Home glaziers, picture framers and stained-glass hobbyists need a hand-held glass cutter that carries its own cutting oil. Dipping a dry cutter for every score is messy, and a forgotten dip wears the wheel and spoils the break. The user holds the tool like a pencil, scores along a ruler or a drawn curve, then taps the sheet from below and snaps it.

Oil should reach the cut only while the user is scoring, and the tool must not wet the drawer it is stored in. It is refilled by hand from a dropper bottle. A worn cutting end must be replaceable at home with ordinary household tools. The tool lives among light cutting oil and glass dust at 5 to 40 °C, and is sold on looks as well as use.

The maker is a general hand-tool firm. It has presses, lathes, mills, grinders, moulding and die-casting machines, and trade suppliers for forging, heading, wire forming, heat treatment, plating, anodising and catalogue parts.

| Need | Target or limit |
|---|---|
| Glass | flat, 2 to 10 mm thick |
| Scoring force | 27 N usual, 44 N highest |
| Lean from upright, along the score | up to 30° |
| Score to ruler (ruler up to 10 mm thick, on either side) | 3 mm at most |
| Wander of the score along a ruler | ±0.2 mm at most |
| Swing of the cutting end to follow curves | at least 15° each way, but straight on landing |
| Oil carried | at least 5 ml |
| Filling opening | at least 7 mm |
| Overall length | 210 mm at most |
| Thickness where held | 10 to 14 mm |
| Dry mass | 80 g at most |
| Volume | 200,000 a year |
| Cost, packed, ex works | €3.00 at most |

## Design

The hardest load is 44 N with the tool leaning 30°. That puts 38 N along the axis and 22 N across it, at the far end of a slender tool. The hardest need is oil on demand, at a price that allows few precise pieces.

**Oil only while the wheel is pressed**

A wick that always touches the wheel would bleed in the drawer. A sprung ball valve would stop that, but it adds a ball and a finished seat inside a very narrow spout, and €3.00 does not leave much for that. I let the scoring force make and break the contact. The cutting head slides on a fixed stem, with a cotton wick through the stem. At rest the wick's end is 0.9 mm short of the wheel. After 2 mm of stroke the rim is about 1 mm into it. The 1.5 mm cord is packed into a 1.2 mm bore, which throttles the flow.

A spring holds the head forward: 0.4 mm wire, 4 mm outside, five active coils, 9 mm free. Its rate is 80,000 × 0.4⁴ / (8 × 3.6³ × 5) = 1.1 N/mm. Fitted at 6.5 mm it pushes 2.7 N, and at 4.5 mm 4.9 N, so any real score at 27 N completes the stroke. Round the open neck it would need its solid length of 2.8 mm plus the stroke, and would collect glass dust. Inside the head the neck is only 2.5 mm long, closing to 0.5 mm.

**A thin head round a thick stem**

I buy a carbide wheel, 4 × 1 mm with a 135° edge, for this range of glass. The score can lie no further than 3 mm from the ruler, so half the head's thickness decides everything. A parallel 6 mm head uses up the whole 3 mm and leaves nothing for plating or wheel play. A parallel 5 mm head leaves 0.25 mm of wall over the 4.5 mm bore. So the flats taper by 1° each, from 6 mm at the back to 5.1 mm at the axle. The wall over the bore stays at 0.6 mm or more past its lead-in, and the score lies 2.5 mm from a ruler laid on the flat.

The wheel sits 1.5 mm off the swivel axis, so it trails like a castor. With friction of 0.1, the pivot resists 27 N with about 3.6 N·mm and the guides add a little, so some 3 N of side grip turns the head with the tool upright. The nose of the head is rounded at 1.4 mm about the axle, and its sides slope at 38°. At 30° of lean the wheel therefore still stands 0.6 mm proud.

Milling this five-sided block from steel bar 200,000 times does not fit the cost aim. I die-cast it in zinc, with draft on the rim, machine the bores, slot and thread, then polish and chrome-plate it. The slot is one pass of a 1.2 mm stock saw, and plating takes it to about 1.17 mm. A gauged slot would hold the wheel closer, but heads would need sorting or fitting. The wander target allows the 0.17 mm of play.

The axle is a bought carbide pin, 1.27 × 4.4 mm, pressed 0.02 mm tight into both cheeks. Zinc relaxes, so each hole is also staked down to 0.9 mm over the pin's ends. A lip 0.2 mm thick shears at about π × 1.27 × 0.2 × 210 = 170 N.

**One stem for guide, stop and swivel**

The stem is turned from drawn brass tube. A 4.42 mm barrel guides the back of the head and a 2.92 mm spout guides it close to the wheel. The spout's coned tip stops the stroke and becomes the pivot. The 22 N side load and the wheel's offset together put about 27 N on that tip. Over 13.4 mm to the spout's root this is 360 N·mm, and on a section modulus of 2.4 mm³ it gives 150 MPa. Hard-drawn brass takes about twice that under a steady load, but the root is drawn as a square corner. It needs a radius, and its fatigue has to be worked out.

An M2 screw through the head's narrow side has a plain 1.4 mm point that rides in a notch in the barrel. The notch's V end retains the head and centres it at rest. Once the head is pressed, the 2.6 mm width allows 17.6° each way. Backing the screw out frees the head for replacement. It is cold headed with a rolled thread, which suits the volume.

**A tank that is also the grip**

With M10 × 1 threads and 1 mm of wall beside them, the handle is 12 mm across with a 9 mm bore. At the 10 mm limit and the same walls, the bore would be 7 mm. Then 5 ml needs 130 mm of tank, and the tool comes to about 213 mm. I choose a 118 mm handle. About 102 mm of it is free between the end plugs, holding 6.5 ml.

In brass the handle would weigh 45 g and take the tool to 95 g. In aluminium 6063 it weighs 14 g. Drilling it from bar would turn 56% of the metal into chips, so I use stock tube whose bore is already the tapping size. It is sawn, countersunk, tapped and anodised. Two bands of curved cuts and four rows of dimples are then cut through the colour, at most 0.25 mm deep.

The front joint carries the scoring load, so rubber there would let the nose rock. A moulded acetal bush is clamped between the nose and the tube's countersink, with sealant in the thread. The nose is turned from free-cutting steel and nickel plated. The stem is pressed into its 4.5 mm reamed bore from behind, 0.006 to 0.030 mm tight.

At the rear, a turned steel cap carries a 14 mm ball for tapping the glass and a bought 8.5 × 2 mm O-ring. Screwed shut, it squeezes the ring about 20% and keeps air out. After about 0.45 of a turn the ring lifts, and air passes along a flat on the thread. In about five turns the cap is off and the 9 mm bore is open for filling.

**Assembly**

The stem is oiled and pressed into the nose, and the wick is drawn through and trimmed. The bush goes on and the nose is screwed into the handle with sealant. Wheel and axle go into the head, which is staked with a shim in the slot. Spring and head slide onto the stem, the head is pushed back and the screw driven. The cap with its ring goes in last.

**Check against the brief**

- Glass 2 to 10 mm: wheel chosen for it; to be tested.
- 44 N, 30° lean: met for a steady load, with 150 MPa in the stem against about 300, 17 MPa of shear in the axle and at most 21 MPa where the grip cuts cross the handle's thread. Not shown for repeated scoring until the stem's root is worked out. The stem is held by its fit alone, for which I estimate 330 N at the loosest and 3.3 kN to press in at the tightest, when the nose's thin mouth may stretch. Both are to be tested, and the mouth made thicker if it yields.
- Score to ruler: met on the flat, 2.5 mm, but not shown leaning 30° along a 10 mm ruler, where up to 2.9 mm leaves 0.1 mm for the tolerances of casting, polish and slot. The 2.9 mm has the tool square to the glass across the ruler; a further degree of sideways rocking there would pass 3 mm, so a slimmer barrel and head have to be worked out, then tested in users' hands.
- Wander: met while a flat stays against the ruler, about ±0.09 mm, though looser than a gauged slot. Each degree that the tool rocks sideways over the edge of a 10 mm ruler moves the score another 0.17 mm, so about 0.65° uses up the ±0.2 mm. The gauged slot would leave more and has to be costed; to be tested.
- Swing: met, 17.6° each way, centred at rest. At 30° of lean I expect it to turn only when oiled; to be tested, and if it sticks the wheel must sit further off the axis.
- Oil carried: met, 6.5 ml.
- Filling opening: met, 9 mm.
- Length: met, 185 mm.
- Thickness where held: met, 12 mm on the handle, 12.4 mm over the bush and 11.5 mm on the nose behind its rounded shoulder.
- Mass: met, about 64 g.
- Oil only while scoring: not met. Contact breaks at rest, but there is no valve seat, so a vented tool may seep. The cap must be shut for storage, and its seal depends on finger tightness. Even a tight cap does not keep the drawer dry: in a half-empty tank, warming from 5 to 40 °C swells the air by 3.25 × 35 / 278 = 0.4 ml, which can push as much oil out through the wick. The stem needs the sprung valve after all, shut at rest and opened by the head's stroke, with the wick ending in front of it, since a ball cannot seal on a cord. Its room in the narrow stem and its seal are to be tested, and its ball and seat have to be costed within the €3.00.
- Light oil, glass dust, 5 to 40 °C: materials chosen for it; to be tested.
- Replaceable cutting end: met with a small cross-head screwdriver, but as a whole head, since the axle is staked.
- Volume: to be tested. The grip pattern is the bottleneck: on a plain router I estimate 1.9 minutes each, or 6,300 hours a year, so it needs a fast indexing cutter.
- Cost: not costed; pieces, assembly and packing have to be priced against the €3.00 before release. Stock tube, the cast head, the stock-width slot and the catalogue parts serve it; the valve takes back what the plain wick feed saved.

**Open points**

- The model below still has the open wick, without the valve. This holds up release, since the tool could wet the drawer.
- It also still has the square corner at the stem's root, and the barrel and head that are to be slimmed for a 10 mm ruler.

design.py (build123d, millimetres) builds the pieces and their assembly, and ends with product, the parts list, where each made piece names the folder of its shop programs. Its other words: bodies: what moves as one, the first standing still; joins: how the copies of a body hold; joints: a tree, each at 0 in the pose drawn; after: joints that move first; holds_by: the pair that keeps a setting, or hand, or load; stops: copies that meet at the end of a range; springs: their two ends; order: each copy with the way it comes from, and how far; show: about six seconds of the product at work; stands: false if it is held, hung or bolted down; set: formed after fitting; comes_out: pulls right out; bends: pressed aside as the other moves; yearly: how many are made in a year; spec: the ratings, loads, sizes and flows of such a product; turn: leaves its place by turning; tolerances: datums, sizes and fits that matter, by piece.

FILE: design.py
"""Pencil-style oil-fed glass cutter. Each piece is built with the tool's axis as its z, or with its own if it lies across the tool."""
from math import asin, cos, degrees, radians, sin, sqrt, tan

from build123d import *


# Handle: the oil tank, tapped at both ends
HANDLE_D, HANDLE_L = 12, 118
THREAD_D, PITCH, TAPPED_L = 10, 1, 13  # M10 x 1
TANK_D = THREAD_D - PITCH  # the tube's bore is the tapping size
MOUTH_D, MOUTH_SLOPE = 11.6, 30  # a countersink seats each black ring and wedges it inward
BAND_Z, BAND_CUTS = 43.5, 40  # two grip bands, from the middle
CUT_R, CUT_SPAN, CUT_OFFSET = 4.5, 136, 1  # each cut is an arc that runs into its neighbours at both ends
CUT_D, CUT_DEPTH = 1, 0.2  # round-bottomed, depth
ROWS = 4  # of flowers
FLOWERS, FLOWER_Z, FLOWER_PITCH = 5, -29, 12.3
PETAL_R, PETAL_FLOOR, PETAL_DEPTH = 1.4, 0.9, 0.25  # dimples with the cuts' radius round a small floor, depth
HANDLE_ROLL = -106

# Black rings: a hard bush that the nose clamps, and an O-ring under the cap
FLANGE_D, FLANGE_T = 12.4, 1
BUSH_BORE = THREAD_D + 0.1
RING_ID, RING_CORD, RELIEF_L = 8.5, 2, 2  # O-ring 8.5 x 2 of 90 Shore, kept in the thread relief
RING_GAP, RING_SQUEEZE = 1.4, 0.2  # between handle and collar with the cap finger-tight

# Ball cap
BALL_D, BALL_Z = 14, 8
COLLAR_D, COLLAR_T = 12, 2
COVE_R = 0.5  # between collar and ball
CAP_SHANK_L = 7  # off in five turns
VENT_X = 4.3  # air passes along a flat at the thread's root

# Nose
NOSE_D, NOSE_L = 11.5, 19.5
NOSE_TIP_D, SHOULDER_L = 6, 4.5
NOSE_SHANK_L, PASSAGE_D = 11, 4.7  # the stem goes in through the passage

# Head, from its back face
HEAD_W, HEAD_T, HEAD_EDGE = 15.8, 6, 0.3
FLAT_TAPER = 1  # degrees: the flats close in toward the wheel, so that the score lies 2.5 from a ruler
DRAFT = 1.5  # on the cast rim
AXLE_X, AXLE_Z, SLOPE = 1.5, 26, 38
AXLE_HOLE = 1.25
STAKE_D, LIP_D, LIP_T = 1.6, 0.9, 0.2  # a flat punch closes the hole's rim over each end of the axle
TIP_R = 1.4  # leaves a wall round the axle
BORE_D = 4.5
BORE_L, BORE_LEAD = 8.5, 0.3
POCKET_D, POCKET_L = 4.3, 14  # its floor seats the spring
GUIDE_D, GUIDE_L = 3, 23  # runs on the spout close to the wheel; pressed, its cone pivots on the spout's tip
OILWAY_D, OILWAY_L = 2, 25  # holds the wick's end against the wheel
SLOT_W, SLOT_Z = 1.2, 23.5  # one pass of a stock slitting saw; the wheel runs free between the plated cheeks
SCREW_Z, COUNTERBORE_D = 4.5, 3.8
RUN_OUT_D, RUN_OUT_L = 2.4, 0.5  # clears the end of the screw's thread
NECK_L, STROKE = 2.5, 2  # pressed, the head stays clear of the nose

# Stem, from the front of the nose
BARREL_L, BARREL_LEAD = 10, 2
STEM_BORE, STEM_PLAY = 1.2, 0.08
STEM_SEAT_L, STEM_TIGHT, STEM_LEAD = 9, 0.03, 0.8  # pressed oiled into the nose from behind, up to its mouth
NOTCH_W, NOTCH_FLOOR, NOTCH_R = 2.6, 1, 0.75  # its side walls limit the swivel; its V end keeps the head on and centres it

# Head screw: M2, seated on its head; its plain dog point rides in the notch
SCREW_D, SCREW_PITCH, SCREW_L = 2, 0.4, 5
DOG_D, DOG_L, DOG_GAP = 1.4, 1, 0.5  # the gap over the notch's floor takes up the screw's length tolerance
SCREW_HEAD_D, SCREW_HEAD_H, SCREW_HEAD_R = 3.5, 1.3, 0.5
CROSS_L, CROSS_W, CROSS_DEPTH = 2, 0.5, 0.8

# Spring and bought parts
SPRING_D, SPRING_WIRE, SPRING_COILS, SPRING_FREE = 4, 0.4, 5, 9
WHEEL_D, WHEEL_T, WHEEL_BORE, EDGE_ANGLE = 4, 1, 1.3, 135
AXLE_D, AXLE_L = 1.27, 4.4  # free in the wheel, 0.02 tight in both cheeks, sunk for staking
WICK_D, WICK_L = 1.5, 90  # soft cord, packed in the stem to throttle the oil
WICK_OUT = 2.2  # clear of the wheel at rest, on it for the second half of the stroke

EDGE, LEAD = 0.2, 0.7  # broken edges, thread lead-ins
DRILL_POINT = tan(radians(31)) / 2  # of a drill's diameter

MOUTH_DEPTH = MOUTH_D / 2 * tan(radians(MOUTH_SLOPE))  # to the cone's apex
THREAD_START = MOUTH_DEPTH * (1 - THREAD_D / MOUTH_D)
BARREL_D, SPOUT_D = BORE_D - STEM_PLAY, GUIDE_D - STEM_PLAY
STEM_L = NECK_L - STROKE + GUIDE_L
SPRING_L = NECK_L + POCKET_L - BARREL_L
SWIVEL = round(degrees(asin(NOTCH_W / BARREL_D) - asin(DOG_D / BARREL_D)), 1)  # each way
SCREW_SEAT = NOTCH_FLOOR + DOG_GAP + SCREW_L
SCREW_AT = Location((SCREW_SEAT, 0, SCREW_Z), (0, 90, 0))
AXLE_AT = Location((AXLE_X, 0, AXLE_Z), (90, 0, 0))

AXIS_H = BALL_D / 2
CAP_Y = -HANDLE_L / 2 - RING_GAP
RING_Y = CAP_Y + (1 - RING_SQUEEZE) * RING_CORD / 2
NOSE_Y = HANDLE_L / 2 + FLANGE_T
STEM_Y = NOSE_Y + NOSE_L
HEAD_Y = STEM_Y + NECK_L
SPRING_Y = STEM_Y + BARREL_L

UP = (Align.CENTER, Align.CENTER, Align.MIN)
DOWN = (Align.CENTER, Align.CENTER, Align.MAX)


def rim(part, z, d):
    """The round edge of diameter d at height z."""
    return [e for e in part.edges().filter_by(GeomType.CIRCLE) if abs(e.arc_center.Z - z) + abs(e.radius - d / 2) < 1e-4]


def cut_path():
    """The centre line of one curved cut, on the handle's +x side."""
    arc = Edge.make_circle(CUT_R, Plane.YZ, 180 - CUT_SPAN / 2, 180 + CUT_SPAN / 2)
    return Pos(HANDLE_D / 2 + CUT_D / 2 - CUT_DEPTH, CUT_R - CUT_OFFSET) * arc


def petal_planes():
    """The floors of one flower's four dimples, on the handle's +x side."""
    a = degrees(PETAL_R / (HANDLE_D / 2))
    floor = Plane.YZ.offset(HANDLE_D / 2 - PETAL_DEPTH).location
    return [Pos(Z=z) * Rot(Z=turn) * floor for z, turn in ((-PETAL_R, 0), (0, a), (0, -a), (PETAL_R, 0))]


def flower_stations(row):
    """Where the flowers of a row lie; neighbouring rows are staggered by half a pitch."""
    return [FLOWER_Z + (i + row % 2 / 2) * FLOWER_PITCH for i in range(FLOWERS)]


def make_handle():
    path = cut_path()
    with BuildPart() as cut:
        with BuildSketch(Plane(path @ 0, x_dir=(1, 0, 0), z_dir=path % 0)):
            Circle(CUT_D / 2)
        sweep(path=path)
    with BuildPart() as petal:
        Cylinder((PETAL_FLOOR + CUT_D) / 2, CUT_D, align=UP)
        fillet(rim(petal, 0, PETAL_FLOOR + CUT_D), CUT_D / 2)
    with BuildPart() as handle:
        Cylinder(HANDLE_D / 2, HANDLE_L)
        with Locations(*handle.faces().filter_by(Plane.XY)):
            Cone(0, MOUTH_D / 2, MOUTH_DEPTH, align=DOWN, mode=Mode.SUBTRACT)
            Cylinder(THREAD_D / 2, TAPPED_L, align=DOWN, mode=Mode.SUBTRACT)
        Hole(TANK_D / 2)
        with Locations((0, 0, -BAND_Z), (0, 0, BAND_Z)), PolarLocations(0, BAND_CUTS):
            add(cut.part, mode=Mode.SUBTRACT)
        flowers = [Rot(Z=row * 360 / ROWS) * Pos(Z=z) for row in range(ROWS) for z in flower_stations(row)]
        with Locations(*flowers), Locations(*petal_planes()):
            add(petal.part, mode=Mode.SUBTRACT)
    return handle.part


def make_bush():
    with BuildPart() as bush:
        Cylinder(FLANGE_D / 2, FLANGE_T, align=UP)
        fillet(rim(bush, FLANGE_T, FLANGE_D), EDGE)
        Cone(0, MOUTH_D / 2, MOUTH_DEPTH, align=DOWN)
        Hole(BUSH_BORE / 2)
    return bush.part


def make_ball_cap():
    with BuildPart() as cap:
        Cylinder(COLLAR_D / 2, COLLAR_T, align=UP)
        chamfer(cap.edges().filter_by(GeomType.CIRCLE), EDGE)
        with Locations((0, 0, BALL_Z)):
            Sphere(BALL_D / 2)
        fillet(rim(cap, COLLAR_T, sqrt(BALL_D**2 - 4 * (BALL_Z - COLLAR_T) ** 2)), COVE_R)
        Cylinder(RING_ID / 2, RELIEF_L, align=DOWN)
        with Locations((0, 0, -RELIEF_L)):
            Cylinder(THREAD_D / 2, CAP_SHANK_L - RELIEF_L, align=DOWN)
        chamfer(rim(cap, -CAP_SHANK_L, THREAD_D), LEAD)
        with Locations((VENT_X, 0, -RELIEF_L)):
            Box(PITCH, THREAD_D, CAP_SHANK_L, align=(Align.MIN, Align.CENTER, Align.MAX), mode=Mode.SUBTRACT)
    return cap.part


def make_nose():
    with BuildPart() as nose:
        with BuildSketch(Plane.XZ):
            with BuildLine():
                side = Polyline((NOSE_TIP_D / 2, NOSE_L), (0, NOSE_L), (0, 0), (NOSE_D / 2, 0), (NOSE_D / 2, NOSE_L - SHOULDER_L))
                TangentArc(side @ 1, side @ 0, tangent=side % 1)
            make_face()
        revolve()
        chamfer(rim(nose, 0, NOSE_D), EDGE / 2)
        Cylinder(THREAD_D / 2, NOSE_SHANK_L, align=DOWN)
        chamfer(rim(nose, -NOSE_SHANK_L, THREAD_D), LEAD)
        with Locations(nose.faces().sort_by(Axis.Z)[0]):
            CounterBoreHole(BORE_D / 2, PASSAGE_D / 2, NOSE_SHANK_L + NOSE_L - STEM_SEAT_L)
    return nose.part


def stem_outline():
    """Diameters and heights, from the pivot cone over spout, barrel and seat to the rear end."""
    pivot, seat = SPOUT_D - 2 * EDGE, BORE_D + STEM_TIGHT
    cone = STEM_L - (pivot - OILWAY_D) * DRILL_POINT
    return [(OILWAY_D, STEM_L), (pivot, cone), (SPOUT_D, cone - STEM_LEAD), (SPOUT_D, BARREL_L),
            (BARREL_D - 2 * EDGE, BARREL_L), (BARREL_D, BARREL_L - BARREL_LEAD), (BARREL_D, EDGE), (seat, 0), (seat, -STEM_SEAT_L)]


def notch_centres():
    """The centres of the notch's round corners, across and along the stem; the first is the root of the V."""
    side, front = NOTCH_W / 2 - NOTCH_R, NECK_L + SCREW_Z + DOG_D / 2 - NOTCH_R
    rear = front - STROKE - DOG_GAP
    return [(0, front), (-side, front - side), (-side, rear), (side, rear), (side, front - side)]


def make_stem():
    with BuildPart() as stem:
        with BuildSketch(Plane.XZ):
            Polygon((0, -STEM_SEAT_L), (0, STEM_L), *[(d / 2, z) for d, z in stem_outline()], align=None)
        revolve()
        Hole(STEM_BORE / 2)
        with BuildSketch(Plane.YZ.offset(NOTCH_FLOOR)):
            Polygon(*notch_centres(), align=None)
            offset(amount=NOTCH_R)
        extrude(amount=BORE_D, mode=Mode.SUBTRACT)
    return stem.part


def head_casting():
    """The five-sided block, its rim drafted both ways from the wheel's plane and its back cut square."""
    apex = AXLE_Z + TIP_R / cos(radians(SLOPE))
    right, left = [(x, apex - abs(x - AXLE_X) * tan(radians(SLOPE))) for x in (HEAD_W / 2, -HEAD_W / 2)]
    flat = Plane((0, -HEAD_T / 2, 0), z_dir=(0, 1, -tan(radians(FLAT_TAPER))))
    with BuildPart() as block:
        with BuildSketch(Plane.XZ) as outline:
            Polygon((-HEAD_W / 2, -1), (HEAD_W / 2, -1), right, (AXLE_X, apex), left, align=None)
            fillet(outline.vertices().sort_by(Axis.Y)[-1], TIP_R)
        extrude(amount=HEAD_T, taper=DRAFT)
        split(bisect_by=flat)
        fillet(block.faces().sort_by(Axis.Y)[0].edges(), HEAD_EDGE)
        split(bisect_by=Plane.XY)
        mirror(about=Plane.XZ)
    return block.part


def head_blank():
    """The head as machined, before the axle is staked in."""
    block = head_casting()
    bores = [(BORE_D + 2 * BORE_LEAD, 0), (BORE_D, BORE_LEAD), (BORE_D, BORE_L), (POCKET_D, BORE_L), (POCKET_D, POCKET_L),
             (GUIDE_D, POCKET_L), (GUIDE_D, GUIDE_L - (GUIDE_D - OILWAY_D) * DRILL_POINT), (OILWAY_D, GUIDE_L),
             (OILWAY_D, OILWAY_L), (0, OILWAY_L + OILWAY_D * DRILL_POINT)]
    with BuildPart() as head:
        add(block)
        with BuildSketch(Plane.XZ):
            Polygon((0, 0), *[(d / 2, z) for d, z in bores], align=None)
        revolve(mode=Mode.SUBTRACT)
        with Locations((0, 0, SLOT_Z)):
            Box(HEAD_W, SLOT_W, WHEEL_D, align=UP, mode=Mode.SUBTRACT)
        with Locations(AXLE_AT):
            Hole(AXLE_HOLE / 2)
        with Locations(SCREW_AT):
            Cylinder(COUNTERBORE_D / 2, HEAD_W / 2, align=UP, mode=Mode.SUBTRACT)
            Cylinder(RUN_OUT_D / 2, RUN_OUT_L, align=DOWN, mode=Mode.SUBTRACT)
            Cylinder(SCREW_D / 2, SCREW_SEAT, align=DOWN, mode=Mode.SUBTRACT)
    return head.part


def make_head():
    blank = head_blank()
    with BuildPart() as head:
        add(blank)
        with Locations(AXLE_AT, AXLE_AT * Rot(X=180)), Locations((0, 0, AXLE_L / 2 + LIP_T)):
            Cylinder(STAKE_D / 2, HEAD_T / 2, align=UP, mode=Mode.SUBTRACT)
            Cylinder(STAKE_D / 2, LIP_T, align=DOWN)
            Cylinder(LIP_D / 2, LIP_T, align=DOWN, mode=Mode.SUBTRACT)
    return head.part


def make_spring():
    with BuildPart() as spring:
        Cylinder(SPRING_D / 2, SPRING_L, align=UP)
        Hole(SPRING_D / 2 - SPRING_WIRE)
    return spring.part


def make_cutting_wheel():
    flank = WHEEL_D / 2 - WHEEL_T / 2 / tan(radians(EDGE_ANGLE / 2))
    with BuildPart() as wheel:
        Cone(WHEEL_D / 2, flank, WHEEL_T / 2, align=UP)
        mirror(about=Plane.XY)
        Hole(WHEEL_BORE / 2)
    return wheel.part


def make_axle():
    with BuildPart() as axle:
        Cylinder(AXLE_D / 2, AXLE_L)
        chamfer(axle.edges().filter_by(GeomType.CIRCLE), EDGE / 2)
    return axle.part


def make_head_screw():
    with BuildPart() as screw:
        Cylinder(SCREW_HEAD_D / 2, SCREW_HEAD_H, align=UP)
        fillet(rim(screw, SCREW_HEAD_H, SCREW_HEAD_D), SCREW_HEAD_R)
        Cylinder(SCREW_D / 2, SCREW_L - DOG_L, align=DOWN)
        chamfer(rim(screw, DOG_L - SCREW_L, SCREW_D), (SCREW_D - DOG_D) / 2)
        Cylinder(DOG_D / 2, SCREW_L, align=DOWN)
        with BuildSketch(Plane.XY.offset(SCREW_HEAD_H)), PolarLocations(0, 2, angular_range=180):
            Rectangle(CROSS_L, CROSS_W)
        extrude(amount=-CROSS_DEPTH, mode=Mode.SUBTRACT)
    return screw.part


def make_wick():
    with BuildPart() as wick:
        Cylinder(WICK_D / 2, WICK_L, align=DOWN)
    return wick.part


def make_o_ring():
    with BuildPart() as ring:
        Torus((RING_ID + RING_CORD) / 2, RING_CORD / 2)
    return ring.part


def on_axis(y):
    return [0, y, AXIS_H]


def thread(male, d, pitch, start, end):
    return {"male": male, "d": d, "pitch": pitch, "from": [0, 0, start], "to": [0, 0, end]}


if __name__ == "__main__":
    forward, backward = (-90, 0, 0), (90, 0, 0)
    assembly = Compound(children=[
        Location(on_axis(0), (-90, 0, HANDLE_ROLL)) * make_handle(),  # Handle-1
        Location(on_axis(HANDLE_L / 2), forward) * make_bush(),  # Bush-1
        Location(on_axis(RING_Y), backward) * make_o_ring(),  # O-ring-1
        Location(on_axis(CAP_Y), backward) * make_ball_cap(),  # Ball cap-1
        Location(on_axis(NOSE_Y), forward) * make_nose(),  # Nose-1
        Location(on_axis(STEM_Y), forward) * make_stem(),  # Stem-1
        Location(on_axis(STEM_Y + STEM_L + WICK_OUT), forward) * make_wick(),  # Wick-1
        Location(on_axis(SPRING_Y), forward) * make_spring(),  # Spring-1
        Location(on_axis(HEAD_Y), forward) * make_head(),  # Head-1
        Location(on_axis(HEAD_Y), forward) * SCREW_AT * make_head_screw(),  # Head screw-1
        Location(on_axis(HEAD_Y), forward) * AXLE_AT * make_axle(),  # Axle-1
        Location(on_axis(HEAD_Y), forward) * AXLE_AT * make_cutting_wheel(),  # Cutting wheel-1
    ])

TUBE_THREADS = [thread(False, THREAD_D, PITCH, end * (HANDLE_L / 2 - THREAD_START), end * (HANDLE_L / 2 - TAPPED_L)) for end in (1, -1)]
CAP_THREAD = thread(True, THREAD_D, PITCH, -RELIEF_L, -CAP_SHANK_L)
NOSE_THREAD = thread(True, THREAD_D, PITCH, -FLANGE_T, -NOSE_SHANK_L)
SCREW_THREAD = thread(True, SCREW_D, SCREW_PITCH, -SCREW_PITCH, DOG_L - SCREW_L)
HEAD_THREAD = {**SCREW_THREAD, "male": False, "from": [SCREW_SEAT - RUN_OUT_L, 0, SCREW_Z], "to": [BORE_D / 2, 0, SCREW_Z]}
FRONT, REAR = [0, 1, 0], [0, -1, 0]
WHEEL_EDGE, LEAN = [AXLE_X, HEAD_Y + AXLE_Z + WHEEL_D / 2, AXIS_H], radians(30)

product = {
    "name": "Pencil-style oil-fed glass cutter",
    "yearly": 200000,
    "pieces": {
        "Handle": {"folder": "handle", "material": "aluminium 6063-T6", "finish": "#17662f anodised aluminium", "threads": TUBE_THREADS},  # the cuts show bare metal
        "Bush": {"folder": "bush", "material": "acetal (POM)", "finish": "black plastic"},
        "Ball cap": {"folder": "ball_cap", "material": "free-cutting steel 11SMnPb30", "finish": "nickel", "threads": [CAP_THREAD]},
        "Nose": {"folder": "nose", "material": "free-cutting steel 11SMnPb30", "finish": "nickel", "threads": [NOSE_THREAD]},
        "Stem": {"folder": "stem", "material": "brass C360", "finish": "brass"},
        "Head": {"folder": "head", "material": "zinc", "finish": "chrome", "threads": [HEAD_THREAD], "set": True},
        "Head screw": {"folder": "head_screw", "material": "cold-heading steel C10C", "finish": "zinc steel", "threads": [SCREW_THREAD]},
        "Spring": {"folder": "spring", "material": "spring steel", "finish": "steel"},
        "Cutting wheel": {"bought": "carbide glass-cutting wheel 4 x 1 x 1.3, 135 degrees", "material": "tungsten carbide", "finish": "dark grey steel"},  # bare carbide
        "Axle": {"bought": "ground carbide wheel axle 1.27 x 4.4", "material": "tungsten carbide", "finish": "dark grey steel"},  # bare carbide
        "Wick": {"bought": "braided cotton wick 1.5 x 90", "material": "fabric", "finish": "white fabric"},  # cotton cord
        "O-ring": {"bought": "ORING 8.5x2", "material": "rubber NBR"},
    },
    "bodies": {
        "handle": ["Handle-1"],
        "head": ["Head-1", "Head screw-1", "Axle-1"],
        "wheel": ["Cutting wheel-1"],
        "cap": ["Ball cap-1", "O-ring-1"],
    },
    "joins": [
        ["Nose-1", "Handle-1", "glue"],  # oil-proof sealant in the thread
        ["Stem-1", "Nose-1", "press"],
        ["Wick-1", "Stem-1", "press"],  # soft cord that sits snug in the bore
        ["Axle-1", "Head-1", "press"],
        ["Head-1", "Axle-1", "stake"],
    ],
    "joints": [
        {"name": "head", "type": "turn-slide", "on": "handle", "moves": "head", "at": on_axis(HEAD_Y), "axis": REAR,
         "range": {"slide": [0, STROKE], "turn": [-SWIVEL, SWIVEL]}, "after": {"head.slide": STROKE}},  # lands straight, swivels once pressed
        {"name": "wheel", "type": "hinge", "on": "head", "moves": "wheel", "at": [AXLE_X, HEAD_Y + AXLE_Z, AXIS_H], "axis": [0, 0, 1]},
        {"name": "cap", "type": "screw", "on": "handle", "moves": "cap", "at": on_axis(CAP_Y), "axis": REAR, "pitch": PITCH,
         "range": [0, round(360 * (CAP_SHANK_L - RING_GAP - THREAD_START) / PITCH)], "comes_out": True,
         "holds_by": ["O-ring-1", "Handle-1"]},  # squeezed when shut; when loosened, only its self-locking thread holds it
    ],
    "stops": [
        {"joint": "head.slide", "at": 0, "between": ["Head screw-1", "Stem-1"]},
        {"joint": "head.slide", "at": STROKE, "between": ["Head-1", "Stem-1"]},
        {"joint": "head.turn", "at": -SWIVEL, "between": ["Head screw-1", "Stem-1"]},
        {"joint": "head.turn", "at": SWIVEL, "between": ["Head screw-1", "Stem-1"]},
        {"joint": "cap", "at": 0, "between": ["O-ring-1", "Handle-1"]},
    ],
    "bends": [["Wick-1", "Cutting wheel-1"]],
    "springs": [{"copy": "Spring-1", "from": ["handle", on_axis(SPRING_Y)], "to": ["head", on_axis(SPRING_Y + SPRING_L)]}],
    "order": [
        {"put": ["Handle-1"]},
        {"group": "feed", "steps": [
            {"put": ["Nose-1"]},
            {"put": ["Stem-1"], "from": REAR, "travel": 60},
            {"put": ["Wick-1"], "from": FRONT, "travel": WICK_L},  # drawn through on a wire and trimmed
            {"put": ["Bush-1"], "from": REAR, "travel": 50}]},
        {"put": ["@feed"], "from": FRONT, "travel": 50},
        {"put": ["Spring-1"], "from": FRONT, "travel": 20},
        {"group": "cutter", "steps": [
            {"put": ["Head-1"]},
            {"put": ["Cutting wheel-1"], "from": FRONT, "travel": 10},
            {"put": ["Axle-1"], "from": [0, 0, 1], "travel": 10}]},
        {"put": ["@cutter"], "from": FRONT, "travel": 30},
        {"put": ["Head screw-1"], "from": [1, 0, 0], "travel": 10},
        {"group": "filler", "steps": [
            {"put": ["Ball cap-1"]},
            {"put": ["O-ring-1"], "from": FRONT, "travel": 20}]},  # stretched over the thread
        {"put": ["@filler"], "from": REAR, "travel": 20},
    ],

    "show": [
        {"move": {"cap": 360}, "seconds": 1},
        {"move": {"head.slide": STROKE}, "seconds": 0.6},
        {"move": {"wheel": 720, "head.turn": SWIVEL}, "seconds": 1.2, "steady": True},
        {"move": {"wheel": 1800, "head.turn": -SWIVEL}, "seconds": 1.6, "steady": True},
        {"move": {"head.slide": 0, "head.turn": 0}, "seconds": 0.6},
        {"move": {"cap": 0}, "seconds": 1},
    ],
    "stands": False,
    "tolerances": {"Stem": {"features": [{"at": [(BORE_D + STEM_TIGHT) / 2, 0, -STEM_SEAT_L / 2], "size": "h7"}]}},  # the seat holds and seals by its fit alone

    "spec": {
        "loads": [
            {"on": "Cutting wheel-1", "newtons": 44, "way": REAR, "at": WHEEL_EDGE},
            {"on": "Cutting wheel-1", "newtons": 44, "way": [sin(LEAN), -cos(LEAN), 0], "at": WHEEL_EDGE},
            {"joint": "cap", "newton_metres": 0.5},
        ],
        "work": [{"drive": "head.slide", "by": "hand", "out": "head.slide", "travel": STROKE, "newtons": 27}],
        "flows": [
            {"of": "air", "bar": 0, "in": [(RING_ID + RING_CORD) / 2, (EDGE - HANDLE_L) / 2, AXIS_H], "out": on_axis(0), "open": {"cap": 360}, "shut": {"cap": 0}},
            # A wick feed, which has no valve seat: the cap admits air, and the wheel draws oil off the wick while it is pressed
            {"of": "oil", "bar": 0, "in": on_axis(0), "out": [-(WICK_D + OILWAY_D) / 4, STEM_Y + STEM_L + EDGE, AXIS_H],
             "open": {"cap": 360, "head.slide": STROKE}},
        ],
    },
}
